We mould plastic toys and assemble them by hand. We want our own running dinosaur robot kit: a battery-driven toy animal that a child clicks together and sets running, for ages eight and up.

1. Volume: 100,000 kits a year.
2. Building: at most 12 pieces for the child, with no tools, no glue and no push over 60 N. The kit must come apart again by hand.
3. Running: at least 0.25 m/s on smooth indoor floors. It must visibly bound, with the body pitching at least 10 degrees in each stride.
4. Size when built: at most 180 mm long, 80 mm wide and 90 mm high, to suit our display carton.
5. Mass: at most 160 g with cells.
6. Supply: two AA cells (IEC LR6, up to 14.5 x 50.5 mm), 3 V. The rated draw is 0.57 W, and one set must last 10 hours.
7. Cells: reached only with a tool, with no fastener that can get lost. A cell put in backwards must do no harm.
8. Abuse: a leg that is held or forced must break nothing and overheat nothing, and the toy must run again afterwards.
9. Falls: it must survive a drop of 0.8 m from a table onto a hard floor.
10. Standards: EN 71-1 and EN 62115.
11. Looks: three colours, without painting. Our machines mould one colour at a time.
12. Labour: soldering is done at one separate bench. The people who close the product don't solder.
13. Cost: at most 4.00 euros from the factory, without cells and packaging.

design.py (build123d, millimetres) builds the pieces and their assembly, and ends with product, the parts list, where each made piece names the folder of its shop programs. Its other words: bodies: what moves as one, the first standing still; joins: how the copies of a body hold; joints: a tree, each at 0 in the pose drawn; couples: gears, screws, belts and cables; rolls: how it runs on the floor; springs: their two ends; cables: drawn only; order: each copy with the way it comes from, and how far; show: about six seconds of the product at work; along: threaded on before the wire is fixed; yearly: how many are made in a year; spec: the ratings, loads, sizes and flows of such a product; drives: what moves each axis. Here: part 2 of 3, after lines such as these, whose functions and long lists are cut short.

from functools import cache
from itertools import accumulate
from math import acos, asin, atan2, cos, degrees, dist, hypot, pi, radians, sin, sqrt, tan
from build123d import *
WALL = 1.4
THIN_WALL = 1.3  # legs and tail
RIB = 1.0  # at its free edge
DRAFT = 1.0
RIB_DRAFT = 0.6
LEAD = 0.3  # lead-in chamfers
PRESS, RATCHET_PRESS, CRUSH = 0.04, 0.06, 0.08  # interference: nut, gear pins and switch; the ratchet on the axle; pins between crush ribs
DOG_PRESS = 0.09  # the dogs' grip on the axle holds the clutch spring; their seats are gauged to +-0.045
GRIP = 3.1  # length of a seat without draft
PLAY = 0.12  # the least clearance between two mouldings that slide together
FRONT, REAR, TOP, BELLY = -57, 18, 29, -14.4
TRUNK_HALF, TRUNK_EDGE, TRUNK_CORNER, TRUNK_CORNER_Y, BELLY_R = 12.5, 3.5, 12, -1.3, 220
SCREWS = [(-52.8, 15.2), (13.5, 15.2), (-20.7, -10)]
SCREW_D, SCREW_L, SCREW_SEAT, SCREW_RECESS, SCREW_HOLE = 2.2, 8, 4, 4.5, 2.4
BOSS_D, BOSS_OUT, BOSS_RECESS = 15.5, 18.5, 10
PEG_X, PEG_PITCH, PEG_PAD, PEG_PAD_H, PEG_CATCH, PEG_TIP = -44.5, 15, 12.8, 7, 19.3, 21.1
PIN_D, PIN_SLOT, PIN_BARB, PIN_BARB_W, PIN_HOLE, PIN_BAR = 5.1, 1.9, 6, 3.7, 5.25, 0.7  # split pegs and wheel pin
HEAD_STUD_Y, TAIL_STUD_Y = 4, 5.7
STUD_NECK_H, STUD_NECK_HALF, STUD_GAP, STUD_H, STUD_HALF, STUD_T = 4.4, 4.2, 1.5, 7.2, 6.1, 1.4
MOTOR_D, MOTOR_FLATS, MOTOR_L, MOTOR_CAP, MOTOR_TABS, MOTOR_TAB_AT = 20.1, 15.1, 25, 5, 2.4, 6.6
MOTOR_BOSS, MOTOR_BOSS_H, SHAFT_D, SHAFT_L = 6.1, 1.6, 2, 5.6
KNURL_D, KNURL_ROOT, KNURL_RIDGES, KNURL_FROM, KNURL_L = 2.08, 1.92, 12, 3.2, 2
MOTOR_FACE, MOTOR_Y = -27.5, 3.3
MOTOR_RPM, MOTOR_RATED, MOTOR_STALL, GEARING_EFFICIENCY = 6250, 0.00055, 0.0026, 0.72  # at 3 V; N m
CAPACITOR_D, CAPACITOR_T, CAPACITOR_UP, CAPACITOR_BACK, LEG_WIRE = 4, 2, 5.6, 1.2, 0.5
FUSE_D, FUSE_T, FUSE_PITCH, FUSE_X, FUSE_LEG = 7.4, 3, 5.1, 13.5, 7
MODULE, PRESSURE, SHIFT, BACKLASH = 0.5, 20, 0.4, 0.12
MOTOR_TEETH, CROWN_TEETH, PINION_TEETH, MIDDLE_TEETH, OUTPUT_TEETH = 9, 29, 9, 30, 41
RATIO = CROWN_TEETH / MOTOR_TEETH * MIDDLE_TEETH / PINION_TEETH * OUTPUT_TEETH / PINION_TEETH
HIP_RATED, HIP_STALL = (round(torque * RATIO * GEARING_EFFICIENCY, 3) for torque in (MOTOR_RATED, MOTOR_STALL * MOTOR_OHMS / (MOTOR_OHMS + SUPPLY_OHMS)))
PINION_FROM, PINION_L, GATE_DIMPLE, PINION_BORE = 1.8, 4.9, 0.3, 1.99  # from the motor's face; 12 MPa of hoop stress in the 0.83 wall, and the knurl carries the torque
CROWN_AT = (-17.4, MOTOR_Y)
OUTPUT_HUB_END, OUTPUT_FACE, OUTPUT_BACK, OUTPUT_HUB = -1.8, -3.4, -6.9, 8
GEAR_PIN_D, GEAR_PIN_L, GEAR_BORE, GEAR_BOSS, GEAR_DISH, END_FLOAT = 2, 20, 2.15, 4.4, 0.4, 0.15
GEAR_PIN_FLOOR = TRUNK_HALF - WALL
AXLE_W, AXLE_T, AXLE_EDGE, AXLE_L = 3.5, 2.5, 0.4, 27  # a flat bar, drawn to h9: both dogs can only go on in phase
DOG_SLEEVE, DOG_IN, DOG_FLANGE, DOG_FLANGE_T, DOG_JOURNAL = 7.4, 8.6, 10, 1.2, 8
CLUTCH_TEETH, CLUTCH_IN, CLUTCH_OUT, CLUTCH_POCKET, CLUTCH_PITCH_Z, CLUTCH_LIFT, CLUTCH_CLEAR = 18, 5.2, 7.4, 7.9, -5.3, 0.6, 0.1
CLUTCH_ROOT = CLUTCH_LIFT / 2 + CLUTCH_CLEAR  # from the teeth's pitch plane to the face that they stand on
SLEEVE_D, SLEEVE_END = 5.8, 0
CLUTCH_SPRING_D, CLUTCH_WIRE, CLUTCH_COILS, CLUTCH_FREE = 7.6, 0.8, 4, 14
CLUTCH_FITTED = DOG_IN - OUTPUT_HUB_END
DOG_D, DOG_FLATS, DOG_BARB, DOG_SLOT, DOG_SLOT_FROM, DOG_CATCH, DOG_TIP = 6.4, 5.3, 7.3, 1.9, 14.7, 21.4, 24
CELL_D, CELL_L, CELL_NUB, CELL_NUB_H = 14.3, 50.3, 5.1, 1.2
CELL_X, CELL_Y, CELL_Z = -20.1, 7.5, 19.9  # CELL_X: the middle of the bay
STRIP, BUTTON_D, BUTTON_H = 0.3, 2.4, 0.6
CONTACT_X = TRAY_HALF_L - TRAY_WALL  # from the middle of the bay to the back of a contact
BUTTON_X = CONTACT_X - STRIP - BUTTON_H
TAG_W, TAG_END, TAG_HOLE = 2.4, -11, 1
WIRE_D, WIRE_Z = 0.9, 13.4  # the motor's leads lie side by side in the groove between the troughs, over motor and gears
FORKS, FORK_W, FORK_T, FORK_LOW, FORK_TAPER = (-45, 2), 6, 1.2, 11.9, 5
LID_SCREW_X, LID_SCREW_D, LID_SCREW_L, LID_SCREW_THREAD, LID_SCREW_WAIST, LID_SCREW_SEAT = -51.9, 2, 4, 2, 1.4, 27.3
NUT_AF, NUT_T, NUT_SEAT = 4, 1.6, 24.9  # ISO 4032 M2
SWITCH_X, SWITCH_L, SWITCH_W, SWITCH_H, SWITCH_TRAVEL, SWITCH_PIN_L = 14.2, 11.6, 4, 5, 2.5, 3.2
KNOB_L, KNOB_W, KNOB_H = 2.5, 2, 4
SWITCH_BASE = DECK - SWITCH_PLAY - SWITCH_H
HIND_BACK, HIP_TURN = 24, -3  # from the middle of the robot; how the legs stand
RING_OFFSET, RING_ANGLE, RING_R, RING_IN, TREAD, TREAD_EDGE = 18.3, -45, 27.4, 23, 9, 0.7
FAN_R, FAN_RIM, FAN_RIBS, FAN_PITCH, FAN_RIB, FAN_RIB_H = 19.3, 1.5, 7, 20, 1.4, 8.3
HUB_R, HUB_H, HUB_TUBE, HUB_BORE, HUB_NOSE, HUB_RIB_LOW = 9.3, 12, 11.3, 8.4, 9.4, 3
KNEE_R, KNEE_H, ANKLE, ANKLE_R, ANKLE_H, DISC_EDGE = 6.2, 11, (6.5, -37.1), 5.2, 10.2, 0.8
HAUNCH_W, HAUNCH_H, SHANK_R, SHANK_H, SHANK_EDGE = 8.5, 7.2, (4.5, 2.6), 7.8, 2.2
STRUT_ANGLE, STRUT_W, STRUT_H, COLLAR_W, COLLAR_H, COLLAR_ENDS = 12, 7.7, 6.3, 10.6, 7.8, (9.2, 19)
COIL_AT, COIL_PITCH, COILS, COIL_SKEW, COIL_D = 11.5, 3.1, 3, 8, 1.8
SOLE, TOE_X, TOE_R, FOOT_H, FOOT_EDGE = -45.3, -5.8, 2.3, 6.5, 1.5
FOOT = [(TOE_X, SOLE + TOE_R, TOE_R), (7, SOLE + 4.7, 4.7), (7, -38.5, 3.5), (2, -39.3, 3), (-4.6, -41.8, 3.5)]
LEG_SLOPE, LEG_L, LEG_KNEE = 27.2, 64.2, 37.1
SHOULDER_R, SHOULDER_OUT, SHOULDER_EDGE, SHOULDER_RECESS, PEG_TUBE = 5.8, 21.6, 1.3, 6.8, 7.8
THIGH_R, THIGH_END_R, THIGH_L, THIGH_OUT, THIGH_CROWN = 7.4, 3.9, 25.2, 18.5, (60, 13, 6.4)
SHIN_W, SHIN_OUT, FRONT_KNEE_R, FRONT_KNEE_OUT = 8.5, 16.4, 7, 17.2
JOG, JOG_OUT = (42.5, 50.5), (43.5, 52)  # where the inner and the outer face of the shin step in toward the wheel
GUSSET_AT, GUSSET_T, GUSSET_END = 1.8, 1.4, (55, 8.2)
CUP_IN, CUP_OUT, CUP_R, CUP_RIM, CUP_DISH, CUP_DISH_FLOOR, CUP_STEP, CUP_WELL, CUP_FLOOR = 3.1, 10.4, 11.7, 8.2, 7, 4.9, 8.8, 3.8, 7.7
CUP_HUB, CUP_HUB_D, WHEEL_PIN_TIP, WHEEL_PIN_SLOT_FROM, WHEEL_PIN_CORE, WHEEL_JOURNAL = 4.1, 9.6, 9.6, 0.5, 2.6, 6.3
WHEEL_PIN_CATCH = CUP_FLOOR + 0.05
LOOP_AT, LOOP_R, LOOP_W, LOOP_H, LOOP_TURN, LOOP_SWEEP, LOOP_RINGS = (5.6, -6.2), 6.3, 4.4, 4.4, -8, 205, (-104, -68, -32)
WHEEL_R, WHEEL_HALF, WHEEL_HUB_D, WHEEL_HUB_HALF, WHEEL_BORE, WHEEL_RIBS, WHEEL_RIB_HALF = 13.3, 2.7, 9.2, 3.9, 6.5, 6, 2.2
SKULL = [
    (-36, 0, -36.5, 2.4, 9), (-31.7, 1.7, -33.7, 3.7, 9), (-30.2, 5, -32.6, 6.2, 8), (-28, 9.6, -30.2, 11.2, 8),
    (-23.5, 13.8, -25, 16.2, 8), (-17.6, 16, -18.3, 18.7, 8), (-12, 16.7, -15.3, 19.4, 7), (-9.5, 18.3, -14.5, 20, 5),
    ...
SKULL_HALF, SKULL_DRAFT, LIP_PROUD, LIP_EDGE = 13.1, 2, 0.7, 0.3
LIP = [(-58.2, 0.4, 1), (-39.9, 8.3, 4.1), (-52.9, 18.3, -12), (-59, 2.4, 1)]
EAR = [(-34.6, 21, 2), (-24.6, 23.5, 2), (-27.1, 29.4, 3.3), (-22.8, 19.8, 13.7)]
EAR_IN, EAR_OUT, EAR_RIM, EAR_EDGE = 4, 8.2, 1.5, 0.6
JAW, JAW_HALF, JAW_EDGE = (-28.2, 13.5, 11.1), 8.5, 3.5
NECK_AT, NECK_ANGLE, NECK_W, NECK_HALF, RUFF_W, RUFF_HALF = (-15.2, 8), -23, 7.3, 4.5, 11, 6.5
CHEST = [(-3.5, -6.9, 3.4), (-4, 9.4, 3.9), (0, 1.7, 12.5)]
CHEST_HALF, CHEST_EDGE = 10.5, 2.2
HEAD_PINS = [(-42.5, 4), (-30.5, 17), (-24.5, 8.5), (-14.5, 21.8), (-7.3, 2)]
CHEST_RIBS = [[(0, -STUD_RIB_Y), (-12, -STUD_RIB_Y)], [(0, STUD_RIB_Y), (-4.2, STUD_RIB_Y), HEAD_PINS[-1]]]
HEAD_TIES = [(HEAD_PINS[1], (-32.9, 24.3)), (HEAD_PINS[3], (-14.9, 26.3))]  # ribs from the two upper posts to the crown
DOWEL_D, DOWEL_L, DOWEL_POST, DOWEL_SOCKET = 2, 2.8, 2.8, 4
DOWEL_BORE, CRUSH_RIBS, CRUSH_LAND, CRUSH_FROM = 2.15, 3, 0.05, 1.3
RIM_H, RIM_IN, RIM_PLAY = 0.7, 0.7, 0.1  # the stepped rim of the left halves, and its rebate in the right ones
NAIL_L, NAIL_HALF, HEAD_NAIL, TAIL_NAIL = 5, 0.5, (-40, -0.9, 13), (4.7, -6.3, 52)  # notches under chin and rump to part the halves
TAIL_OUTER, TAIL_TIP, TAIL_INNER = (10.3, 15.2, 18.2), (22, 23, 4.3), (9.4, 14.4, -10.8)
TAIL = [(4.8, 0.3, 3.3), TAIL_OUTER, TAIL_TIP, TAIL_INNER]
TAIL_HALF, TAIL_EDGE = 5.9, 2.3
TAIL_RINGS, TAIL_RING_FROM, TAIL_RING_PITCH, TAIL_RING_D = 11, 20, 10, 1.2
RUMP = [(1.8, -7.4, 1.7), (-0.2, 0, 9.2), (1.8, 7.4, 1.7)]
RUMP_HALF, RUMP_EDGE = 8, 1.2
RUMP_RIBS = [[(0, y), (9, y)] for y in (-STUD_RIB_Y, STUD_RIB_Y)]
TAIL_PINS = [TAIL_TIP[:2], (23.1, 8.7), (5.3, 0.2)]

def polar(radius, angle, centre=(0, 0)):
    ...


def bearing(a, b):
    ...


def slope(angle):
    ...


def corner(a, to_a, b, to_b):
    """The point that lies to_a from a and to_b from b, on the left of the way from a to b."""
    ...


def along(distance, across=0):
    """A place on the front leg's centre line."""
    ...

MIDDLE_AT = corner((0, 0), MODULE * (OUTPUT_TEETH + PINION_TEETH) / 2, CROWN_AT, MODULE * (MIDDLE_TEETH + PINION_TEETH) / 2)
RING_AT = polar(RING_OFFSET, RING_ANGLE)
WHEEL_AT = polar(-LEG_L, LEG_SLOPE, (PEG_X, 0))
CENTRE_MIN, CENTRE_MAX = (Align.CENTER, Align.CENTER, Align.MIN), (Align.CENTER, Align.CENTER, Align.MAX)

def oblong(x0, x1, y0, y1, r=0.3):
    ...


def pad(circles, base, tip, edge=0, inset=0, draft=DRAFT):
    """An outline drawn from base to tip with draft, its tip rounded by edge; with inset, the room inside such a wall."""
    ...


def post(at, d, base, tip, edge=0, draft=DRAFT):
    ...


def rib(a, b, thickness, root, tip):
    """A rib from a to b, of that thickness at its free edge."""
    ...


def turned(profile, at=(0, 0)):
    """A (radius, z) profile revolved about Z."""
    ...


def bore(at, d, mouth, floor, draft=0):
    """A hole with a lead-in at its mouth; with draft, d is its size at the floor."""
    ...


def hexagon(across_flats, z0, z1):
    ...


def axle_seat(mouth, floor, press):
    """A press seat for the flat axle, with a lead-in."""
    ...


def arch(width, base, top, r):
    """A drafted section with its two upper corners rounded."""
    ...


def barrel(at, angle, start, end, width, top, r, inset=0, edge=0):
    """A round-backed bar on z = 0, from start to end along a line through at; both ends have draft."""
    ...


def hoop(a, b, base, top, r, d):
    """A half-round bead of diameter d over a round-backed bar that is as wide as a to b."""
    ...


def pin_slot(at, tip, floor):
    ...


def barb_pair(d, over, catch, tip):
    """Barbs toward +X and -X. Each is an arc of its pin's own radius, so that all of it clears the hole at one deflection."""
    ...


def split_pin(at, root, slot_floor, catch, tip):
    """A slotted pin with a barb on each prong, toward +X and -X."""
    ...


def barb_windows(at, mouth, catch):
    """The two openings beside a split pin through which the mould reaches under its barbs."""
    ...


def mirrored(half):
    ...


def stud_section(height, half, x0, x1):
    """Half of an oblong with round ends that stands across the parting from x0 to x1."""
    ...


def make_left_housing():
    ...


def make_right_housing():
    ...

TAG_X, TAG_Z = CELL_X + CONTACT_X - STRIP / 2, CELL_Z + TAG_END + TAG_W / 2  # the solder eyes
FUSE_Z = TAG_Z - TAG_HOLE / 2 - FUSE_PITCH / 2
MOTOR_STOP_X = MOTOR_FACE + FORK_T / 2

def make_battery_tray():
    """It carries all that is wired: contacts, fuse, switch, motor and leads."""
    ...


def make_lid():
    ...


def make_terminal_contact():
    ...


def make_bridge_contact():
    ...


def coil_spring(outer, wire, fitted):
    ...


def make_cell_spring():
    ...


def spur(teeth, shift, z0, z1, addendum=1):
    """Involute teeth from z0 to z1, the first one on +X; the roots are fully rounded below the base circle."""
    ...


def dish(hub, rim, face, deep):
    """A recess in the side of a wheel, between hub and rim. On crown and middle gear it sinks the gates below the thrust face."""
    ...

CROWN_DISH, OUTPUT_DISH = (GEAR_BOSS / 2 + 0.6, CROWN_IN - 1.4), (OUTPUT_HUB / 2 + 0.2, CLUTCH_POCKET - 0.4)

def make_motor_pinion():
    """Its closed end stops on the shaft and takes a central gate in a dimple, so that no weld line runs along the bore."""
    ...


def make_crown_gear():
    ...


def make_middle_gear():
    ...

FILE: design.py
def clutch_tooth(way, outer):
    """A radial face tooth with 45 degree flanks, which points that way along Z."""
    sections = []
    for r in (CLUTCH_IN, outer):
        half = r * slope(90 / CLUTCH_TEETH) - 0.01
        corners = ((-1, -CLUTCH_ROOT), (-1, CLUTCH_LIFT / 2), (1, CLUTCH_LIFT / 2), (1, -CLUTCH_ROOT))
        sections.append(Wire.make_polygon([(r, side * (half - up), CLUTCH_PITCH_Z + way * up) for side, up in corners]))
    return Solid.make_loft(sections, ruled=True)


def make_output_gear():
    """It rides on the ratchet's sleeve, and lifts against the spring when the clutch slips."""
    tooth, floor = clutch_tooth(-1, CLUTCH_POCKET + 0.1), CLUTCH_PITCH_Z + CLUTCH_ROOT
    with BuildPart() as gear:
        add(spur(OUTPUT_TEETH, -SHIFT, OUTPUT_BACK, OUTPUT_FACE))
        add([dish(*OUTPUT_DISH, OUTPUT_FACE, GEAR_DISH), post((0, 0), 2 * CLUTCH_POCKET, OUTPUT_BACK, floor)], mode=Mode.SUBTRACT)
        add(post((0, 0), OUTPUT_HUB, OUTPUT_FACE, OUTPUT_HUB_END))
        with PolarLocations(0, CLUTCH_TEETH, start_angle=180 / CLUTCH_TEETH):
            add(tooth)
        add(bore((0, 0), SLEEVE_D + PLAY / 2, floor, OUTPUT_HUB_END, RIB_DRAFT), mode=Mode.SUBTRACT)
    return gear.part


def make_clutch_ratchet():
    """Keyed on the axle, in the output gear's pocket; its hub butts against the right dog."""
    tooth, face = clutch_tooth(1, CLUTCH_OUT - 0.1), CLUTCH_PITCH_Z - CLUTCH_ROOT
    with BuildPart() as ratchet:
        add([post((0, 0), 2 * CLUTCH_OUT, OUTPUT_BACK, face), post((0, 0), SLEEVE_D + 1, OUTPUT_BACK, -DOG_SLEEVE)])
        add(post((0, 0), SLEEVE_D, face, SLEEVE_END, LEAD, RIB_DRAFT))
        with PolarLocations(0, CLUTCH_TEETH):
            add(tooth)
        add(axle_seat(-DOG_SLEEVE, SLEEVE_END, RATCHET_PRESS), mode=Mode.SUBTRACT)
    return ratchet.part


def make_clutch_spring():
    return coil_spring(CLUTCH_SPRING_D, CLUTCH_WIRE, CLUTCH_FITTED)


def make_axle():
    with BuildPart() as axle:
        with BuildSketch():
            RectangleRounded(AXLE_T, AXLE_W, AXLE_EDGE)
        extrude(amount=AXLE_L / 2, both=True)
    return axle.part


def make_drive_dog():
    """Journal and keyed, barbed end of the axle; the flats face +X and -X."""
    step = DOG_IN + DOG_FLANGE_T
    with BuildPart() as dog:
        add(turned([(0, TRUNK_HALF), (DOG_D / 2, TRUNK_HALF), (DOG_D / 2, DOG_TIP - 1.2), (DOG_D / 2 - 0.6, DOG_TIP), (0, DOG_TIP)]))
        add(barb_pair(DOG_D, DOG_BARB, DOG_CATCH, DOG_TIP), rotation=(0, 0, 90))
        Box(DOG_FLATS, 2 * DOG_BARB, 2 * DOG_TIP, mode=Mode.INTERSECT)
        add(turned([(0, DOG_SLEEVE), (SLEEVE_D / 2 - 0.1, DOG_SLEEVE), (SLEEVE_D / 2, DOG_IN), (DOG_FLANGE / 2, DOG_IN), (DOG_FLANGE / 2, step), (DOG_JOURNAL / 2, step),
                    (DOG_JOURNAL / 2, TRUNK_HALF - LEAD), (DOG_JOURNAL / 2 - LEAD, TRUNK_HALF), (0, TRUNK_HALF)]))
        with BuildSketch(Plane.YZ):
            with Locations((0, DOG_TIP)):
                SlotOverall(2 * (DOG_TIP - DOG_SLOT_FROM), DOG_SLOT, rotation=90)
        extrude(amount=DOG_FLATS, both=True, mode=Mode.SUBTRACT)
        add(axle_seat(DOG_SLEEVE, AXLE_L / 2, DOG_PRESS), mode=Mode.SUBTRACT)
    return dog.part


# ---------------------------------------------------------------- hind legs


def annulus(at, outer, inner, base, tip, edge=0, inset=0):
    with BuildPart() as ring:
        add(pad([(*at, outer - inset)], base, tip - inset))
        add(pad([(*at, inner + inset + (tip - inset - base) * slope(DRAFT))], tip - inset, base), mode=Mode.SUBTRACT)
        if edge - inset > 0.1:
            fillet(ring.faces().sort_by(Axis.Z)[-1].edges(), edge - inset)
    return ring.part


def hind_limbs(inset=0):
    """Ring, discs, bars and foot; with inset, the room inside them."""
    return [annulus(RING_AT, RING_R, RING_IN, 0, TREAD, TREAD_EDGE, inset),
            *[pad([(*at, r)], 0, high, DISC_EDGE, inset) for at, r, high in (((0, 0), HUB_R, HUB_H), (RING_AT, KNEE_R, KNEE_H), (ANKLE, ANKLE_R, ANKLE_H))],
            barrel((0, 0), RING_ANGLE, 0, RING_OFFSET, HAUNCH_W, HAUNCH_H, 3, inset),
            pad([(*RING_AT, SHANK_R[0]), (*ANKLE, SHANK_R[1])], 0, SHANK_H, SHANK_EDGE, inset),
            barrel(RING_AT, STRUT_ANGLE, 0, RING_IN + 0.8, STRUT_W, STRUT_H, STRUT_W / 2 - 0.4, inset),
            pad(FOOT, 0, FOOT_H, FOOT_EDGE, inset)]


def fan():
    """The sector about the axle that carries the rump while the ring is up: a rim and radial ribs."""
    grow, tip_r = TREAD * slope(DRAFT), 0.7
    inside, outside = FAN_R - FAN_RIM + grow, RING_R - 2 * grow
    tips = corner((0, 0), inside - tip_r, RING_AT, outside + tip_r), corner(RING_AT, outside + tip_r, (0, 0), inside - tip_r)
    window = [(*tips[0], tip_r), (0, 0, inside - 0.01), (*tips[1], tip_r), (*RING_AT, 0.01 - outside)]
    with BuildPart() as sector:
        add(pad([(0, 0, FAN_R)], 0, TREAD - 0.05, 0.5))
        add([pad(window, TREAD, 0), post(RING_AT, 2 * RING_R - 2, 0, TREAD, draft=0)], mode=Mode.SUBTRACT)
        for k in range(FAN_RIBS):
            angle = RING_ANGLE + 180 + (k - (FAN_RIBS - 1) / 2) * FAN_PITCH
            add(rib(polar(HUB_R, angle), polar(FAN_R - 1.2, angle), FAN_RIB - 0.2, 0, FAN_RIB_H))
        add(post(RING_AT, 2 * RING_R - 2, 0, TREAD, draft=0), mode=Mode.SUBTRACT)
    return sector.part


@cache
def make_left_hind_leg():
    step, end, catch = BOSS_OUT + 0.7 - HIND_BACK, TRUNK_HALF + 0.02 - HIND_BACK, DOG_CATCH - 0.05 - HIND_BACK
    with BuildPart() as leg:
        add(hind_limbs())
        add(fan())
        # Mock spring on the strut: two collars and the coils between them
        for start, stop in ((0, COLLAR_ENDS[0]), (COLLAR_ENDS[1], RING_IN + 0.6)):
            add(barrel(RING_AT, STRUT_ANGLE, start, stop, COLLAR_W, COLLAR_H, COLLAR_W / 2 - 0.6, edge=0.4))
        for k in range(COILS):
            at = polar(COIL_AT + k * COIL_PITCH, STRUT_ANGLE, RING_AT)
            ends = [polar(way * STRUT_W / 2, STRUT_ANGLE + 90 - COIL_SKEW, at) for way in (-1, 1)]
            add(hoop(*ends, 0, STRUT_H, STRUT_W / 2 - 0.4, COIL_D))
        add(hind_limbs(THIN_WALL), mode=Mode.SUBTRACT)
        # Hub tube, ribbed to the disc round it, with the keyed hole and the counterbore for the dog's barbs
        add(rib(*[polar(way * (HUB_R - THIN_WALL), RING_ANGLE) for way in (-1, 1)], RIB - 0.1, HUB_H - 1, HUB_RIB_LOW))
        add([post((0, 0), HUB_TUBE + 0.3, HUB_H - 1, step, draft=RIB_DRAFT), post((0, 0), HUB_NOSE, step, end, 0.4, RIB_DRAFT)])
        add(post((0, 0), HUB_BORE + 0.1, HUB_H, catch, draft=RIB_DRAFT), mode=Mode.SUBTRACT)
        with BuildSketch(Plane.XY.offset(end)):
            grow = (catch - end) * slope(RIB_DRAFT)
            Circle((DOG_D + PLAY) / 2 + grow)
            Rectangle(DOG_FLATS + PLAY + 2 * grow, DOG_BARB, rotation=RING_ANGLE, mode=Mode.INTERSECT)
        extrude(amount=catch - end + 0.1, taper=RIB_DRAFT, mode=Mode.SUBTRACT)
        chamfer(leg.faces().sort_by(Axis.Z)[0].inner_wires()[0].edges(), LEAD)
        fillet(leg.faces().sort_by(Axis.Z)[-1].inner_wires()[0].edges(), 0.4)
    return leg.part


def make_right_hind_leg():
    return mirrored(make_left_hind_leg())


# ---------------------------------------------------------------- front legs and wheel


def leg_band(points):
    """A profile of (distance along the front leg, z) drawn right across it."""
    with BuildPart() as band:
        with BuildSketch(Plane.XZ):
            Polygon(*[(-s, z) for s, z in points], align=None)
        extrude(amount=90, both=True)
    return Rot(0, 0, LEG_SLOPE) * band.part


def behind_front_leg(lift=0):
    """All that lies inboard of the leg's stepped inner face."""
    return leg_band([(-80, -50), (130, -50), (130, CUP_IN + lift), (JOG[1], CUP_IN + lift), (JOG[0], PEG_PAD + lift), (-80, PEG_PAD + lift)])


def cup(inset=0):
    """The dome beside the wheel; with inset, the room inside it."""
    with BuildPart() as dome:
        with BuildSketch(Plane.XZ):
            with BuildLine():
                foot, rim = (CUP_R - inset, CUP_IN), (CUP_RIM + 0.4 - inset * 0.7, CUP_OUT - inset)
                TangentArc(foot, rim, tangent=(-slope(3), 1))
                if inset:
                    Polyline(rim, (CUP_DISH + 0.5, rim[1]), (CUP_DISH_FLOOR + 0.5, CUP_STEP - inset), (0, CUP_STEP - inset), (0, CUP_IN), foot)
                else:
                    Polyline(rim, (CUP_DISH, CUP_OUT), (CUP_DISH_FLOOR, CUP_STEP), (0, CUP_STEP), (0, CUP_IN), foot)
            make_face()
            if not inset:
                fillet(vertices().group_by(Axis.Y)[-1], 1)
        revolve(axis=Axis.Z)
    return Pos(*along(LEG_L)) * dome.part


def shin(inset=0):
    """The channel from thigh to cup, which steps in below the knee."""
    low = CUP_IN + SHIN_OUT - PEG_PAD - 0.5 - inset
    shift = inset * slope(25)
    top = [(JOG_OUT[0] - shift, SHIN_OUT - inset), (JOG_OUT[1] - shift, low)]
    with BuildPart() as bar:
        add(pad([(*along(s), SHIN_W / 2 + 0.1 - inset) for s in (THIGH_L - 9, LEG_L - 6)], CUP_IN, SHIN_OUT + 1))
        add(leg_band([(0, 0), (LEG_L, 0), (LEG_L, low), top[1], top[0], (0, SHIN_OUT - inset)]), mode=Mode.INTERSECT)
        if not inset:
            fillet([e for f in bar.faces() if f.normal_at().Z < 0.1 for e in f.edges() if min(v.Z for v in e.vertices()) > low - 0.01 and e.center().Z > low - 0.01
                    and abs((e @ 0).Z - (e @ 1).Z) < 0.9 * e.length], 0.7)
    return bar.part


def loop(inset=0):
    """The mock coil spring under the shoulder."""
    section = arch(LOOP_W - 2 * inset, PEG_PAD, PEG_PAD + LOOP_H - inset, LOOP_W / 2 - 0.3 - inset)
    with BuildPart() as coil:
        revolve(Plane.XZ * Pos(-LOOP_R, 0) * section, Axis.Z, LOOP_SWEEP - degrees(inset / LOOP_R))
    return Pos(*LOOP_AT) * Rot(0, 0, LOOP_TURN) * coil.part


def front_limbs(inset=0):
    crown_r, crown_at, crown_half = THIGH_CROWN
    thigh = [(0, 0, THIGH_R), (*along(crown_at - 7, crown_half + 0.7 - crown_r), crown_r), (*along(THIGH_L), THIGH_END_R), (*along(crown_at - 7, crown_r - crown_half - 0.7), crown_r)]
    return [pad([(0, 0, SHOULDER_R), (PEG_PITCH, 0, SHOULDER_R)], PEG_PAD, SHOULDER_OUT, SHOULDER_EDGE, inset),
            pad(thigh, PEG_PAD, THIGH_OUT, DISC_EDGE, inset),
            pad([(*along(LEG_KNEE), FRONT_KNEE_R + 0.1)], PEG_PAD - 4, FRONT_KNEE_OUT, DISC_EDGE, inset),
            shin(inset), cup(inset), loop(inset)]


@cache
def front_leg():
    """What both front legs have."""
    hub = along(LEG_L)
    with BuildPart() as gussets:
        for way in (-1, 1):
            add(rib(along(JOG_OUT[0] - 1, way * GUSSET_AT), along(GUSSET_END[0], way * GUSSET_AT), GUSSET_T - 0.2, CUP_IN + 1, SHIN_OUT))
        add(leg_band([(0, 0), (LEG_L, 0), (LEG_L, GUSSET_END[1]), GUSSET_END, (JOG_OUT[0], SHIN_OUT - 0.1), (0, SHIN_OUT - 0.1)]), mode=Mode.INTERSECT)
    with BuildPart() as spine:
        add(rib(along(PEG_TUBE / 2), along(LEG_L - CUP_HUB_D / 2), RIB - 0.1, SHOULDER_OUT, CUP_IN))
        add(behind_front_leg(1), mode=Mode.SUBTRACT)
    with BuildPart() as room:
        add(front_limbs(THIN_WALL))
        add([spine.part, post(hub, CUP_HUB_D + 0.2, CUP_STEP, CUP_HUB)], mode=Mode.SUBTRACT)
        add(post((0, 0), PEG_TUBE + 0.2, SHOULDER_OUT, PEG_PAD, draft=RIB_DRAFT), mode=Mode.SUBTRACT)
        # The peg tubes run into the shoulder's wall
        add(pad(oblong(-SHOULDER_R, PEG_TUBE / 2 + 0.3, -SHOULDER_R, SHOULDER_R), SHOULDER_OUT, THIGH_OUT - THIN_WALL), mode=Mode.SUBTRACT)
        add(pad(oblong(PEG_PITCH - PEG_TUBE / 2, PEG_PITCH + SHOULDER_R, -SHOULDER_R, SHOULDER_R, 2), SHOULDER_OUT, PEG_PAD), mode=Mode.SUBTRACT)
    with BuildPart() as leg:
        add([*front_limbs(), gussets.part])
        for angle in LOOP_RINGS:
            add(hoop(*[polar(LOOP_R + way * LOOP_W / 2, angle, LOOP_AT) for way in (-1, 1)], PEG_PAD, PEG_PAD + LOOP_H, LOOP_W / 2 - 0.3, COIL_D))
        add(room.part, mode=Mode.SUBTRACT)
        add(behind_front_leg(), mode=Mode.SUBTRACT)
        for x in (0, PEG_PITCH):
            add([bore((x, 0), PIN_HOLE, PEG_PAD, PEG_CATCH, RIB_DRAFT), post((x, 0), SHOULDER_RECESS, SHOULDER_OUT, PEG_CATCH - 0.05)], mode=Mode.SUBTRACT)
        add(post(hub, 2 * CUP_WELL, CUP_STEP, CUP_FLOOR), mode=Mode.SUBTRACT)
    return leg.part


def make_left_front_leg():
    x, y = along(LEG_L)
    with BuildPart() as leg:
        add(front_leg())
        add(bore((x, y), PIN_HOLE, CUP_HUB, CUP_FLOOR, RIB_DRAFT), mode=Mode.SUBTRACT)
        add(rib((x, y - PIN_HOLE / 2), (x, y + PIN_HOLE / 2), PIN_BAR, CUP_FLOOR, CUP_HUB + 1.5))  # bar between the pin's prongs, thinned so that they can close
    return leg.part


def make_right_front_leg():
    hub = along(LEG_L)
    with BuildPart() as leg:
        add(front_leg())
        add(split_pin(hub, CUP_HUB + 0.5, -WHEEL_PIN_SLOT_FROM, -WHEEL_PIN_CATCH, -WHEEL_PIN_TIP))
        add(post(hub, WHEEL_JOURNAL, CUP_HUB, -WHEEL_HUB_HALF, 0.3, RIB_DRAFT))
        add(pin_slot(hub, -WHEEL_PIN_TIP, -WHEEL_PIN_SLOT_FROM), mode=Mode.SUBTRACT)
        add([barb_windows(hub, CUP_FLOOR, -WHEEL_PIN_CATCH), post(hub, WHEEL_PIN_CORE, CUP_FLOOR, WALL - WHEEL_PIN_SLOT_FROM, draft=RIB_DRAFT)], mode=Mode.SUBTRACT)
    return mirrored(leg.part)


def make_wheel():
    with BuildPart() as wheel:
        add(annulus((0, 0), WHEEL_R, WHEEL_R - WALL, 0, WHEEL_HALF, 0.5))
        add([post((0, 0), 2 * WHEEL_R - WALL, 0, WALL / 2), post((0, 0), WHEEL_HUB_D, 0, WHEEL_HUB_HALF, 0.3)])
        for k in range(WHEEL_RIBS):
            add(rib(*[polar(r, k * 360 / WHEEL_RIBS) for r in (WHEEL_HUB_D / 2 - 0.7, WHEEL_R - WALL + 0.2)], RIB, 0, WHEEL_RIB_HALF))
        add(bore((0, 0), WHEEL_BORE, WHEEL_HUB_HALF, 0, RIB_DRAFT), mode=Mode.SUBTRACT)
        mirror(about=Plane.XY)
    return wheel.part

# ---------------------------------------------------------------- head and tail


@cache
def skull(inset=0):
    """Half the skull, lofted through nested outlines from the parting out to the flat cheek."""
    half = SKULL_HALF - inset
    knots = [0, *accumulate(sqrt(dist(a[:2], b[:2])) for a, b in zip(SKULL, SKULL[1:]))]

    def section(points):
        """A curve from the jaw over the crown to the chin, closed by the straight jaw line."""
        jaw = (points[0] - points[-1]).normalized()
        ends = [jaw * (points[a] - points[b]).length / (knots[a] - knots[b]) for a, b in ((1, 0), (-1, -2))]
        return [Edge.make_spline(points, ends, parameters=knots, scale=False), Edge.make_line(points[-1], points[0])]

    profile = section([Vector(p[:2]) for p in SKULL])[0]
    inward = [Vector(0, 0, 1).cross(profile.tangent_at(Vector(p[:2]))) for p in SKULL]
    sections = []
    for angle in range(0, 85, 7):
        z = half * sin(radians(angle)) / sin(radians(84))
        points = []
        for (x, y, cheek_x, cheek_y, full), way in zip(SKULL, inward):
            drafted = Vector(x, y, z) + way * (inset + z * slope(SKULL_DRAFT))
            points.append(drafted + (Vector(cheek_x, cheek_y, z) - drafted) * (1 - sqrt(1 - sin(radians(angle)) ** full)))
        sections.append(Wire(section(points)))
    return Solid.make_loft(sections)


def neck(inset=0):
    """Jaw joint, neck, ruff and chest; with inset, the room inside them."""
    return [pad([JAW], 0, JAW_HALF, JAW_EDGE, inset), pad(CHEST, 0, CHEST_HALF, CHEST_EDGE, inset),
            barrel(NECK_AT, NECK_ANGLE, -9, 4, NECK_W, NECK_HALF, 2.6, inset), barrel(NECK_AT, NECK_ANGLE, 0, 9, RUFF_W, RUFF_HALF, 4, inset, 0.7)]


def stud_notch(way):
    """The notch in the wall that closes round a stud's neck and rests on it; way is the side on which the piece lies."""
    return Pos(0, 0.02 - PLAY) * stud_section(STUD_NECK_H + 2 * PLAY, STUD_NECK_HALF + 1.5 * PLAY, -way, way * 2.2)


def nail_notch(x, y, angle):
    """A notch in the rim, across the wall that runs through x, y at that angle."""
    return Pos(x, y) * Rot(0, 0, angle) * pad(oblong(-NAIL_L / 2, NAIL_L / 2, -1.5, THIN_WALL + 0.7), -RIM_H - 0.1, NAIL_HALF, draft=5)


def stud_ribs(paths, circles, half, edge):
    """Ribs that tie the wall round a stud to the side of the chest or rump."""
    with BuildPart() as ribs:
        for path in paths:
            for a, b in zip(path, path[1:]):
                add(rib(a, b, RIB, half, PLAY))
        add(pad(circles, 0, half, edge, THIN_WALL / 2), mode=Mode.INTERSECT)
    return ribs.part


def ear():
    with BuildPart() as flap:
        add(pad(EAR, EAR_IN - 0.3, EAR_OUT, EAR_EDGE))
        split(bisect_by=Plane((0, EAR[1][1], EAR_IN), z_dir=(0, -slope(2), 1)))  # the slide's draft
        add(pad(EAR, EAR_OUT, EAR_IN, inset=EAR_RIM), mode=Mode.SUBTRACT)
    return flap.part


@cache
def head_half():
    with BuildPart() as lip:
        add(skull(-LIP_PROUD))
        add(pad(LIP, -1, SKULL_HALF + 2), mode=Mode.INTERSECT)
        fillet([e for e in lip.edges() if e.center().Z > 1 and e.bounding_box().size.X > 0.5], LIP_EDGE)
    with BuildPart() as half:
        add(skull())
        for solid in (lip.part, ear(), *neck()):
            add(solid)
        for solid in (*head_body(THIN_WALL), stud_notch(-1), nail_notch(*HEAD_NAIL)):
            add(solid, mode=Mode.SUBTRACT)
        add(stud_ribs(CHEST_RIBS, CHEST, CHEST_HALF, CHEST_EDGE))
        with BuildPart():
            add([rib(a, b, RIB - 0.1, SKULL_HALF, RIM_H + 0.3) for a, b in HEAD_TIES])
            add(skull(THIN_WALL / 2), mode=Mode.INTERSECT)
    return half.part


def head_body(inset):
    return [skull(inset), *neck(inset)]


def tail_horn(inset=0):
    return [pad(TAIL, 0, TAIL_HALF, TAIL_EDGE, inset), pad(RUMP, 0, RUMP_HALF, RUMP_EDGE, inset)]


@cache
def tail_half():
    with BuildPart() as half:
        add(tail_horn())
        for k in range(TAIL_RINGS):
            angle = TAIL_RING_FROM - k * TAIL_RING_PITCH
            off, way = dist(TAIL_INNER[:2], TAIL_OUTER[:2]), radians(angle - bearing(TAIL_INNER, TAIL_OUTER))
            outer = off * cos(way) + sqrt(TAIL_OUTER[2] ** 2 - (off * sin(way)) ** 2)
            add(hoop(polar(-TAIL_INNER[2], angle, TAIL_INNER), polar(outer, angle, TAIL_INNER), 0, TAIL_HALF, TAIL_EDGE, TAIL_RING_D))
        add([*tail_horn(THIN_WALL), stud_notch(1), nail_notch(*TAIL_NAIL)], mode=Mode.SUBTRACT)
        add(stud_ribs(RUMP_RIBS, RUMP, RUMP_HALF, RUMP_EDGE))
    return half.part


def rim_band(body, outer, inner, height):
    """The band of the wall between two insets of a body, up from the parting; its outside has the body's draft."""
    with BuildPart() as band:
        for solid in body(outer):
            add(split(solid, Plane.XY.offset(height), Keep.BOTTOM, mode=Mode.PRIVATE))
        for solid in body(inner):
            extrude(solid.faces().sort_by(Axis.Z)[0], 2 * height, dir=(0, 0, 1), mode=Mode.SUBTRACT)
    return band.part


def with_rim(shell, body, way, nail):
    """A half shell with the inner part of its wall standing on over the parting, except at the stud and the nail notch."""
    with BuildPart() as half:
        add(mirrored(rim_band(body, RIM_IN, THIN_WALL, RIM_H)))
        add([mirrored(stud_notch(way)), nail_notch(*nail)], mode=Mode.SUBTRACT)
        add(shell)
    return half.part


def with_rebate(shell, body):
    with BuildPart() as half:
        add(shell)
        add(rim_band(body, RIM_IN - RIM_PLAY, THIN_WALL + 2 * RIM_PLAY, RIM_H + RIM_PLAY), mode=Mode.SUBTRACT)
    return half.part


def dowel_socket(roof):
    """A drafted clearance bore with three crush ribs in its depth; a thinner core runs on behind them."""
    crest, flank = (DOWEL_D - CRUSH) / 2, DOWEL_D / 4
    with BuildPart() as socket:
        add(bore((0, 0), DOWEL_BORE, 0, GRIP, RIB_DRAFT))
        with BuildSketch(Plane.XY.offset(CRUSH_FROM)):
            with PolarLocations(crest, CRUSH_RIBS):
                Polygon((0, -CRUSH_LAND / 2), (flank, -CRUSH_LAND / 2 - flank), (flank, CRUSH_LAND / 2 + flank), (0, CRUSH_LAND / 2), align=None)
        extrude(amount=GRIP - CRUSH_FROM, mode=Mode.SUBTRACT)
        add(post((0, 0), DOWEL_D - 0.2, GRIP, roof - 1))
    return socket.part


def with_sockets(shell, places):
    """A half shell with a socket at each (place, height of the wall's middle there)."""
    with BuildPart() as half:
        add(shell)
        add([post(at, DOWEL_SOCKET + 2 * roof * slope(RIB_DRAFT), roof, 0, draft=RIB_DRAFT) for at, roof in places])
        add([Pos(*at) * dowel_socket(roof) for at, roof in places], mode=Mode.SUBTRACT)
    return half.part


def with_pins(shell, places):
    with BuildPart() as half:
        add(shell)
        add([post(at, DOWEL_POST + 2 * roof * slope(RIB_DRAFT), roof, 0, draft=RIB_DRAFT) for at, roof in places])
        add([turned([(0, 0), (DOWEL_D / 2, 0), (DOWEL_D / 2, LEAD - DOWEL_L), (DOWEL_D / 2 - LEAD, -DOWEL_L), (0, -DOWEL_L)], at) for at, _ in places])
    return half.part


HEAD_POSTS = [(at, half - 0.7) for at, half in zip(HEAD_PINS, (SKULL_HALF, SKULL_HALF, JAW_HALF, SKULL_HALF, CHEST_HALF))]
TAIL_POSTS = [(at, half - 0.7) for at, half in zip(TAIL_PINS, (TAIL_HALF, TAIL_HALF, RUMP_HALF))]


def make_left_head():
    return with_sockets(with_rim(head_half(), head_body, -1, HEAD_NAIL), HEAD_POSTS)


def make_right_head():
    return mirrored(with_pins(with_rebate(head_half(), head_body), HEAD_POSTS))


def make_left_tail():
    return with_pins(with_rim(tail_half(), tail_horn, 1, TAIL_NAIL), TAIL_POSTS)


def make_right_tail():
    return mirrored(with_sockets(with_rebate(tail_half(), tail_horn), TAIL_POSTS))


# ---------------------------------------------------------------- bought parts


def make_motor():
    with BuildPart() as motor:
        for less, top, length in ((0, 0, MOTOR_L - MOTOR_CAP), (1, MOTOR_CAP - MOTOR_L, MOTOR_CAP)):  # steel can, plastic end cap
            with BuildSketch(Plane.XY.offset(top)):
                Circle((MOTOR_D - less) / 2)
                Rectangle(MOTOR_D + 1, MOTOR_FLATS - less, mode=Mode.INTERSECT)
            extrude(amount=-length)
        fillet(motor.faces().sort_by(Axis.Z)[-1].edges(), 0.9)
        Cylinder(MOTOR_BOSS / 2, MOTOR_BOSS_H, align=CENTRE_MIN)
        Cylinder(SHAFT_D / 2 + 0.02, 2 * MOTOR_BOSS_H + 2, mode=Mode.SUBTRACT)
        with Locations((0, 0, -MOTOR_L)):
            Cylinder(MOTOR_BOSS / 2, MOTOR_BOSS_H, align=CENTRE_MAX)  # rear bearing
            with GridLocations(2 * MOTOR_TAB_AT, 0, 2, 1):
                Box(0.4, 2, MOTOR_TABS, align=CENTRE_MAX)  # terminals
    return motor.part


def make_motor_shaft():
    with BuildPart() as shaft:
        with Locations((0, 0, SHAFT_L)):
            Cylinder(SHAFT_D / 2, SHAFT_L + MOTOR_BOSS_H + 0.9, align=CENTRE_MAX)
        chamfer(shaft.edges().group_by(Axis.Z)[-1], 0.2)
        with BuildSketch(Plane.XY.offset(KNURL_FROM)):
            Polygon(*[polar((KNURL_ROOT if k % 2 else KNURL_D) / 2, k * 180 / KNURL_RIDGES) for k in range(2 * KNURL_RIDGES)], align=None)
        extrude(amount=KNURL_L)
    return shaft.part


def make_capacitor():
    """A ceramic disc whose two legs lie against the motor's terminals."""
    leg = MOTOR_TAB_AT - 0.2 - LEG_WIRE / 2 + 0.01
    with BuildPart() as capacitor:
        Cylinder(CAPACITOR_D / 2, CAPACITOR_T)
        fillet(capacitor.edges().filter_by(GeomType.CIRCLE), 0.7)
        for way in (-1, 1):
            with BuildLine() as path:
                FilletPolyline((way, 0), (way * leg, 0), (way * leg, -CAPACITOR_UP - 1), radius=1.5)
            with BuildSketch(Plane.YZ.offset(way)):
                Circle(LEG_WIRE / 2)
            sweep(path=path.wire())
    return capacitor.part


def make_fuse():
    """A radial disc with its legs along X; one is cranked toward +Z and lies across the back of a contact's tag."""
    start, half, crank, lap = FUSE_D / 4, FUSE_PITCH / 2, FUSE_D / 2 + 0.9, FUSE_X - CELL_X - CONTACT_X - LEG_WIRE / 2 + 0.02
    with BuildPart() as fuse:
        Cylinder(FUSE_D / 2, FUSE_T)
        fillet(fuse.edges().filter_by(GeomType.CIRCLE), 1)
        with BuildLine() as path:
            FilletPolyline((start, half, 0), (crank, half, 0), (crank, half, lap), (FUSE_LEG + TAG_W / 2 + 0.4, half, lap), radius=0.7)
        with BuildSketch(Plane.YZ.offset(start)), Locations((half, 0)):
            Circle(LEG_WIRE / 2)
        sweep(path=path.wire())
        with BuildSketch(Plane.YZ.offset(start)), Locations((-half, 0)):
            Circle(LEG_WIRE / 2)
        extrude(amount=FUSE_LEG - start)
    return fuse.part


def make_switch():
    with BuildPart() as body:
        Box(SWITCH_L - 0.4, SWITCH_W - 0.4, SWITCH_H, align=CENTRE_MIN)
        with Locations((0, 0, SWITCH_H)):
            Box(SWITCH_L, SWITCH_W, SWITCH_H - 0.8, align=CENTRE_MAX)  # steel frame
            Box(KNOB_L + SWITCH_TRAVEL + 0.2, KNOB_W + 0.2, 2, mode=Mode.SUBTRACT)
        with GridLocations(SWITCH_TRAVEL, 0, 3, 1):
            Box(0.6, 0.4, SWITCH_PIN_L, align=CENTRE_MAX)
    return body.part


def make_switch_knob():
    with BuildPart() as knob:
        with Locations((-SWITCH_TRAVEL / 2, 0, SWITCH_H - 0.95)):
            Box(KNOB_L, KNOB_W, KNOB_H + 0.95, align=CENTRE_MIN)
        chamfer(knob.edges().group_by(Axis.Z)[-1], 0.2)
    return knob.part


def make_cell():
    with BuildPart() as cell:
        Cylinder(CELL_D / 2, CELL_L - CELL_NUB_H, align=CENTRE_MIN)
        fillet(cell.edges().filter_by(GeomType.CIRCLE), 0.5)
        Cylinder(CELL_NUB / 2, CELL_L, align=CENTRE_MIN)
    return cell.part


def pan_head_screw(d, length, head_d, head_h, point):
    with BuildPart() as screw:
        Cylinder(head_d / 2, head_h, align=CENTRE_MIN)
        fillet(screw.edges().group_by(Axis.Z)[-1], head_h / 2)
        add(turned([(0, 0), (d / 2, 0), (d / 2, point[1] - length), (point[0] / 2, -length), (0, -length)]))
        for plane in (Plane.XZ, Plane.YZ):  # cross recess
            with BuildSketch(plane):
                Polygon((-0.5 * d, head_h), (-0.2 * d, head_h * 0.35), (0.2 * d, head_h * 0.35), (0.5 * d, head_h), align=None)
            extrude(amount=0.12 * d, both=True, mode=Mode.SUBTRACT)
    return screw.part


def make_housing_screw():
    return pan_head_screw(SCREW_D, SCREW_L, 4.2, 1.8, (0.4, 1.76))


def make_lid_screw():
    waist = LID_SCREW_L - LID_SCREW_THREAD
    with BuildPart() as screw:
        add(pan_head_screw(LID_SCREW_D, LID_SCREW_L, 4, 1.6, (1.5, 0.24)))
        add(turned([(LID_SCREW_WAIST / 2, 0), (LID_SCREW_D, 0), (LID_SCREW_D, -waist), (LID_SCREW_WAIST / 2, -waist)]), mode=Mode.SUBTRACT)
    return screw.part


def make_lid_nut():
    with BuildPart() as nut:
        add(hexagon(NUT_AF, 0, NUT_T))
        add(turned([(1, 0), (NUT_AF / 2, 0), (2.4, 0.3), (2.4, NUT_T - 0.3), (NUT_AF / 2, NUT_T), (1, NUT_T)]), mode=Mode.INTERSECT)
    return nut.part


def make_gear_pin():
    with BuildPart() as pin:
        Cylinder(GEAR_PIN_D / 2, GEAR_PIN_L, align=CENTRE_MIN)
        chamfer(pin.edges().filter_by(GeomType.CIRCLE), 0.2)
    return pin.part


# ---------------------------------------------------------------- assembly


def stance(hip):
    """How far the body leans nose down, and the axle's height, as it stands on its wheel and on fan, ring or foot."""
    lean = 0
    for _ in range(20):
        height = max(r - polar(hypot(x, y), bearing((0, 0), (x, y)) + hip + lean)[1] for x, y, r in [(0, 0, FAN_R), (*RING_AT, RING_R), *FOOT])
        lean = degrees(asin((height - WHEEL_R) / hypot(*WHEEL_AT))) - bearing(WHEEL_AT, (0, 0))
    return lean, height


LEAN, AXLE_HEIGHT = stance(HIP_TURN)
AXLE_TURN = RING_ANGLE + HIP_TURN
BODY = Pos(0, 0, AXLE_HEIGHT) * Rot(0, -LEAN, 0)
SIDE = BODY * Rot(90, 0, 0)
MOTOR = BODY * Location(Plane((MOTOR_FACE, 0, MOTOR_Y), x_dir=(0, 1, 0), z_dir=(1, 0, 0)))
SWITCH = BODY * Pos(SWITCH_X, 0, SWITCH_BASE) * Rot(0, 0, 90)


def meshing(at, teeth, turn, other_at, other_teeth):
    """How a gear is turned to mesh with one that is turned by turn."""
    line = bearing(at, other_at)
    return line + 180 + 180 / other_teeth + (line - turn) * teeth / other_teeth


MIDDLE_TURN = meshing((0, 0), OUTPUT_TEETH, AXLE_TURN, MIDDLE_AT, PINION_TEETH)
CROWN_TURN = meshing(MIDDLE_AT, MIDDLE_TEETH, MIDDLE_TURN, CROWN_AT, PINION_TEETH)
PINION_TURN = 180 + 180 / MOTOR_TEETH + (CROWN_TURN - 180) * CROWN_TEETH / MOTOR_TEETH


def contact_place(way, y):
    return BODY * Location(Plane((CELL_X + way * CONTACT_X, y, CELL_Z), x_dir=(0, -way, 0), z_dir=(-way, 0, 0)))


if __name__ == "__main__":
    dog, terminal, cell, spring, screw, pin = make_drive_dog(), make_terminal_contact(), make_cell(), make_cell_spring(), make_housing_screw(), make_gear_pin()
    assembly = Compound(children=[
        SIDE * make_right_housing(),  # Right housing-1
        SIDE * make_left_housing(),  # Left housing-1
        *[SIDE * Pos(*at, SCREW_SEAT) * screw for at in SCREWS],  # Housing screw
        BODY * make_battery_tray(),  # Battery tray-1
        BODY * make_lid(),  # Lid-1
        BODY * Pos(LID_SCREW_X, 0, LID_SCREW_SEAT) * make_lid_screw(),  # Lid screw-1
        BODY * Pos(LID_SCREW_X, 0, NUT_SEAT - NUT_T) * Rot(0, 0, 30) * make_lid_nut(),  # Lid nut-1
        *[contact_place(1, y) * terminal for y in (-CELL_Y, CELL_Y)],  # Terminal contact
        contact_place(-1, 0) * make_bridge_contact(),  # Bridge contact-1
        *[contact_place(way, -way * CELL_Y) * Pos(0, 0, STRIP) * spring for way in (1, -1)],  # Cell spring
        BODY * Location(Plane((FUSE_X, FUSE_LEG - CELL_Y, FUSE_Z), x_dir=(0, -1, 0), z_dir=(-1, 0, 0))) * make_fuse(),  # Fuse-1
        *[BODY * Pos(CELL_X + way * (BUTTON_X - CELL_L), way * CELL_Y, CELL_Z) * Rot(0, way * 90, 0) * cell for way in (-1, 1)],  # Cell
        SWITCH * make_switch(),  # Switch-1
        SWITCH * make_switch_knob(),  # Switch knob-1
        MOTOR * make_motor(),  # Motor-1
        MOTOR * make_motor_shaft(),  # Motor shaft-1
        MOTOR * Pos(0, CAPACITOR_UP, -MOTOR_L - CAPACITOR_BACK) * make_capacitor(),  # Capacitor-1
        MOTOR * Pos(0, 0, PINION_FROM) * Rot(0, 0, PINION_TURN) * make_motor_pinion(),  # Motor pinion-1
        *[SIDE * Pos(*at, -GEAR_PIN_FLOOR) * pin for at in (CROWN_AT, MIDDLE_AT)],  # Gear pin
        SIDE * Pos(*CROWN_AT) * Rot(0, 0, CROWN_TURN) * make_crown_gear(),  # Crown gear-1
        SIDE * Pos(*MIDDLE_AT) * Rot(0, 0, MIDDLE_TURN) * make_middle_gear(),  # Middle gear-1
        SIDE * Rot(0, 0, AXLE_TURN) * make_output_gear(),  # Output gear-1
        SIDE * Rot(0, 0, AXLE_TURN) * make_clutch_ratchet(),  # Clutch ratchet-1
        SIDE * Pos(0, 0, OUTPUT_HUB_END) * make_clutch_spring(),  # Clutch spring-1
        SIDE * Rot(0, 0, AXLE_TURN) * make_axle(),  # Axle-1
        *[SIDE * Rot(0, 0, AXLE_TURN) * Rot(flip, 0, 0) * dog for flip in (0, 180)],  # Drive dog
        SIDE * Pos(0, 0, HIND_BACK) * Rot(0, 0, HIP_TURN) * make_left_hind_leg(),  # Left hind leg-1
        SIDE * Pos(0, 0, -HIND_BACK) * Rot(0, 0, HIP_TURN) * make_right_hind_leg(),  # Right hind leg-1
        SIDE * Pos(PEG_X, 0) * make_left_front_leg(),  # Left front leg-1
        SIDE * Pos(PEG_X, 0) * make_right_front_leg(),  # Right front leg-1
        SIDE * Pos(*WHEEL_AT) * make_wheel(),  # Wheel-1
        SIDE * Pos(FRONT, HEAD_STUD_Y) * make_left_head(),  # Left head-1
        SIDE * Pos(FRONT, HEAD_STUD_Y) * make_right_head(),  # Right head-1
        SIDE * Pos(REAR, TAIL_STUD_Y) * make_left_tail(),  # Left tail-1
        SIDE * Pos(REAR, TAIL_STUD_Y) * make_right_tail(),  # Right tail-1
    ])


def spot(x, y, z):
    """A point given from the axle with the lid level, as the robot stands."""
    return [round(v, 3) for v in (BODY * Pos(x, y, z)).position]


def toward(x, y, z):
    return [round(v, 5) for v in (Rot(0, -LEAN, 0) * Pos(x, y, z)).position]


def lead(colour, *points):
    """An insulated 28 AWG lead through (place, direction) pairs."""
    return {"d": WIRE_D, "finish": f"{colour} plastic", "through": [["body", spot(*at), toward(*way)] for at, way in points]}


def moulded(folder, material, finish):
    return {"folder": folder, "material": material, "finish": finish}


def gait(turns, steps):
    """Hip angle and way run, as the hind legs roll over ring, fan and foot."""
    hips = [k * 360 / steps for k in range(1, turns * steps + 1)]
    runs = accumulate(stance(HIP_TURN + hip)[1] * 2 * pi / steps for hip in hips)
    return [{"hip": hip, "roll": round(run)} for hip, run in zip(hips, runs)]


GAIT = gait(3, 8)
WHITE, ORANGE, YELLOW, NATURAL = "#f1efec plastic", "#f57a1c plastic", "#fdbb1e plastic", "#e9e4d4 plastic"
MOTOR_UNIT = "small brushed DC motor 130, 3 V, 6250 rpm, 0.7 A stalled, shaft 2 x 5.6 knurled to 2.08"
SWITCH_UNIT = "slide switch SPDT 0.5 A 50 V, 11.6 x 4, 2.5 mm travel, lever 4"
LEFT, RIGHT, UP = [0, -1, 0], [0, 1, 0], toward(0, 0, 1)
TAB_X, PIN_Z = MOTOR_FACE - MOTOR_L - MOTOR_TABS + 0.8, SWITCH_BASE - SWITCH_PIN_L + 0.7


def to_motor(side):
    """A lead's way through the tray's three forks and over the end cap to the motor's terminal on that side."""
    forks = [((x, side * WIRE_D / 2, WIRE_Z), (-1, 0, 0)) for x in (FORKS[1], MOTOR_STOP_X, FORKS[0])]
    over_cap = [((-50, side * 4.5, 11.6), (-0.7, side * 0.7, -0.2)), ((-53.2, side * 7.5, 9.8), (-0.5, side * 0.25, -0.8))]
    return [*forks, *over_cap, ((TAB_X, side * (MOTOR_TAB_AT + 0.65), MOTOR_Y), (0, -side * 0.2, -1))]


product = {
    "name": "Runner, a snap-together running robot kit",
    "yearly": 100000,
    "pieces": {
        "Right housing": moulded("right_housing", "ABS", WHITE),
        "Left housing": moulded("left_housing", "ABS", WHITE),
        "Battery tray": moulded("battery_tray", "ABS", WHITE),
        "Lid": moulded("lid", "ABS", WHITE),
        "Terminal contact": {"folder": "terminal_contact", "material": "steel DC01", "finish": "nickel"},
        "Bridge contact": {"folder": "bridge_contact", "material": "steel DC01", "finish": "nickel"},
        "Cell spring": {"folder": "cell_spring", "material": "spring steel", "finish": "nickel"},
        "Motor pinion": moulded("motor_pinion", "acetal (POM)", WHITE),
        "Crown gear": moulded("crown_gear", "PA6", NATURAL),
        "Middle gear": moulded("middle_gear", "acetal (POM)", WHITE),
        "Output gear": moulded("output_gear", "PA6", NATURAL),
        "Clutch ratchet": moulded("clutch_ratchet", "acetal (POM)", WHITE),
        "Clutch spring": {"folder": "clutch_spring", "material": "spring steel", "finish": "steel"},
        "Axle": {"folder": "axle", "material": "free-cutting steel 11SMn30", "finish": "zinc steel"},
        "Drive dog": moulded("drive_dog", "acetal (POM)", WHITE),
        "Left hind leg": moulded("left_hind_leg", "ABS", ORANGE),
        "Right hind leg": moulded("right_hind_leg", "ABS", ORANGE),
        "Left front leg": moulded("left_front_leg", "ABS", ORANGE),
        "Right front leg": moulded("right_front_leg", "ABS", ORANGE),
        "Wheel": moulded("wheel", "ABS", YELLOW),
        "Left head": moulded("left_head", "ABS", YELLOW),
        "Right head": moulded("right_head", "ABS", YELLOW),
        "Left tail": moulded("left_tail", "ABS", YELLOW),
        "Right tail": moulded("right_tail", "ABS", YELLOW),
        "Housing screw": {"bought": "TAPPING 2.2x8"},
        "Lid screw": {"bought": "captive pan head screw M2 x 4, cross recess, waist 1.4, thread 2 long", "material": "steel", "finish": "zinc steel", "grams": 0.2,
                      "threads": [{"male": True, "d": LID_SCREW_D, "pitch": 0.4, "from": [0, 0, LID_SCREW_THREAD - LID_SCREW_L], "to": [0, 0, -LID_SCREW_L]}]},
        "Lid nut": {"bought": "ISO4032 M2"},
        "Gear pin": {"bought": "ISO2338 2x20"},
        "Cell": {"bought": "CELL AA", "grams": 23.5},
        "Fuse": {"bought": "resettable fuse (PTC) 0.2 A hold, 0.4 A trip, 2 ohm, 60 V, radial, 5.1 pitch", "material": "copper", "finish": "#e3c23a plastic", "grams": 0.3},
        "Motor": {"bought": MOTOR_UNIT, "material": "steel", "finish": "zinc steel", "grams": 16.6},
        "Motor shaft": {"bought": MOTOR_UNIT, "material": "steel", "finish": "steel", "grams": 0.25},
        "Capacitor": {"bought": "ceramic disc capacitor 100 nF 50 V, tinned leads", "material": "copper", "finish": "#c98a3a plastic", "grams": 0.15},
        "Switch": {"bought": SWITCH_UNIT, "material": "zinc steel", "finish": "zinc steel", "grams": 0.55},
        "Switch knob": {"bought": SWITCH_UNIT, "material": "pom", "finish": "black plastic", "grams": 0.05},
    },
    "bodies": {
        "body": ["Right housing-1"],
        "hind legs": ["Axle-1", "Output gear-1", "Clutch ratchet-1", "Clutch spring-1", "Drive dog-1", "Drive dog-2", "Left hind leg-1", "Right hind leg-1"],
        "middle gear": ["Middle gear-1"],
        "crown gear": ["Crown gear-1"],
        "rotor": ["Motor shaft-1", "Motor pinion-1"],
        "wheel": ["Wheel-1"],
        "knob": ["Switch knob-1"],
    },
    "joins": [
        ["Motor pinion-1", "Motor shaft-1", "press"], ["Capacitor-1", "Motor-1", "solder"], ["Fuse-1", "Terminal contact-1", "solder"],
        ["Gear pin-1", "Right housing-1", "press"], ["Gear pin-2", "Right housing-1", "press"],
        ["Clutch ratchet-1", "Axle-1", "press"], ["Drive dog-1", "Axle-1", "press"], ["Drive dog-2", "Axle-1", "press"],
        ["Lid nut-1", "Battery tray-1", "press"], ["Bridge contact-1", "Battery tray-1", "press"],
        ["Terminal contact-1", "Battery tray-1", "press"], ["Terminal contact-2", "Battery tray-1", "press"],
        ["Cell spring-1", "Terminal contact-1", "solder"], ["Cell spring-2", "Bridge contact-1", "solder"],
        ["Motor-1", "Battery tray-1", "snap"],
        ["Left hind leg-1", "Drive dog-1", "snap"], ["Right hind leg-1", "Drive dog-2", "snap"],
        ["Left front leg-1", "Left housing-1", "snap"], ["Right front leg-1", "Right housing-1", "snap"], ["Left front leg-1", "Right front leg-1", "snap"],
        ["Right head-1", "Left head-1", "press"], ["Left tail-1", "Right tail-1", "press"],
    ],
    "joints": [
        {"name": "hip", "type": "hinge", "on": "body", "moves": "hind legs", "at": spot(0, 0, 0), "axis": LEFT},
        {"name": "front wheel", "type": "hinge", "on": "body", "moves": "wheel", "at": spot(WHEEL_AT[0], 0, WHEEL_AT[1]), "axis": LEFT},
        {"name": "middle", "type": "hinge", "on": "body", "moves": "middle gear", "at": spot(MIDDLE_AT[0], 0, MIDDLE_AT[1]), "axis": LEFT},
        {"name": "crown", "type": "hinge", "on": "body", "moves": "crown gear", "at": spot(CROWN_AT[0], 0, CROWN_AT[1]), "axis": LEFT},
        {"name": "motor", "type": "hinge", "on": "body", "moves": "rotor", "at": spot(MOTOR_FACE, 0, MOTOR_Y), "axis": toward(1, 0, 0)},
        {"name": "switch", "type": "slide", "on": "body", "moves": "knob", "at": spot(SWITCH_X, 0, TOP), "axis": RIGHT, "range": [0, SWITCH_TRAVEL]},
    ],
    "couples": [
        {"follows": "middle", "drive": "hip", "ratio": -OUTPUT_TEETH / PINION_TEETH, "between": ["Middle gear-1", "Output gear-1"]},
        {"follows": "crown", "drive": "middle", "ratio": -MIDDLE_TEETH / PINION_TEETH, "between": ["Crown gear-1", "Middle gear-1"]},
        {"follows": "motor", "drive": "crown", "ratio": CROWN_TEETH / MOTOR_TEETH, "between": ["Motor pinion-1", "Crown gear-1"]},
    ],
    "drives": [{"joint": "hip", "by": ["Motor-1", "Motor shaft-1"], "rated": HIP_RATED, "peak": HIP_STALL, "speed": round(6 * MOTOR_RPM / RATIO), "brake": False}],
    "rolls": {"along": [-1, 0, 0], "wheels": [["front wheel", "Wheel-1"]]},
    "springs": [{"copy": "Clutch spring-1", "from": ["hind legs", spot(0, -OUTPUT_HUB_END, 0)], "to": ["hind legs", spot(0, -DOG_IN, 0)]},
                *[{"copy": f"Cell spring-{k}", "from": ["body", spot(CELL_X + way * (CONTACT_X - STRIP), -way * CELL_Y, CELL_Z)],
                   "to": ["body", spot(CELL_X + way * (CELL_L - BUTTON_X), -way * CELL_Y, CELL_Z)]} for k, way in ((1, 1), (2, -1))]],
    # One rail: 3 V from two AA cells in series through the bridge contact; 0.12 A running, 0.19 A at the rated torque, 0.45 A stalled.
    # Red: plus contact to the switch's right pin. Orange: its middle pin to the motor. Black: motor to the fuse, which is soldered to the minus contact.
    # The switch is the motor's only driver and its stop. There is no brake, encoder, sensor or board.
    "cables": [
        lead("red", ((TAG_X + 0.6, CELL_Y, TAG_Z), (1, 0, 0.4)), ((10.2, 6, 15), (0, -0.4, 1)), ((SWITCH_X - 0.6, SWITCH_TRAVEL, PIN_Z), (1, -0.4, 0.1))),
        lead("orange", ((SWITCH_X - 0.6, 0, PIN_Z), (-1, 0, -0.1)), ((10.2, WIRE_D / 2, 15.6), (0, 0, -1)), ((7.4, WIRE_D / 2, 12.8), (-1, 0, 0)), *to_motor(1)),
        lead("black", ((FUSE_X - 0.6, -CELL_Y, FUSE_Z - FUSE_PITCH / 2), (-1, 0.5, 0.5)), ((9.6, -3, 9.8), (-0.6, 0.6, 0.8)), *to_motor(-1)),
    ],
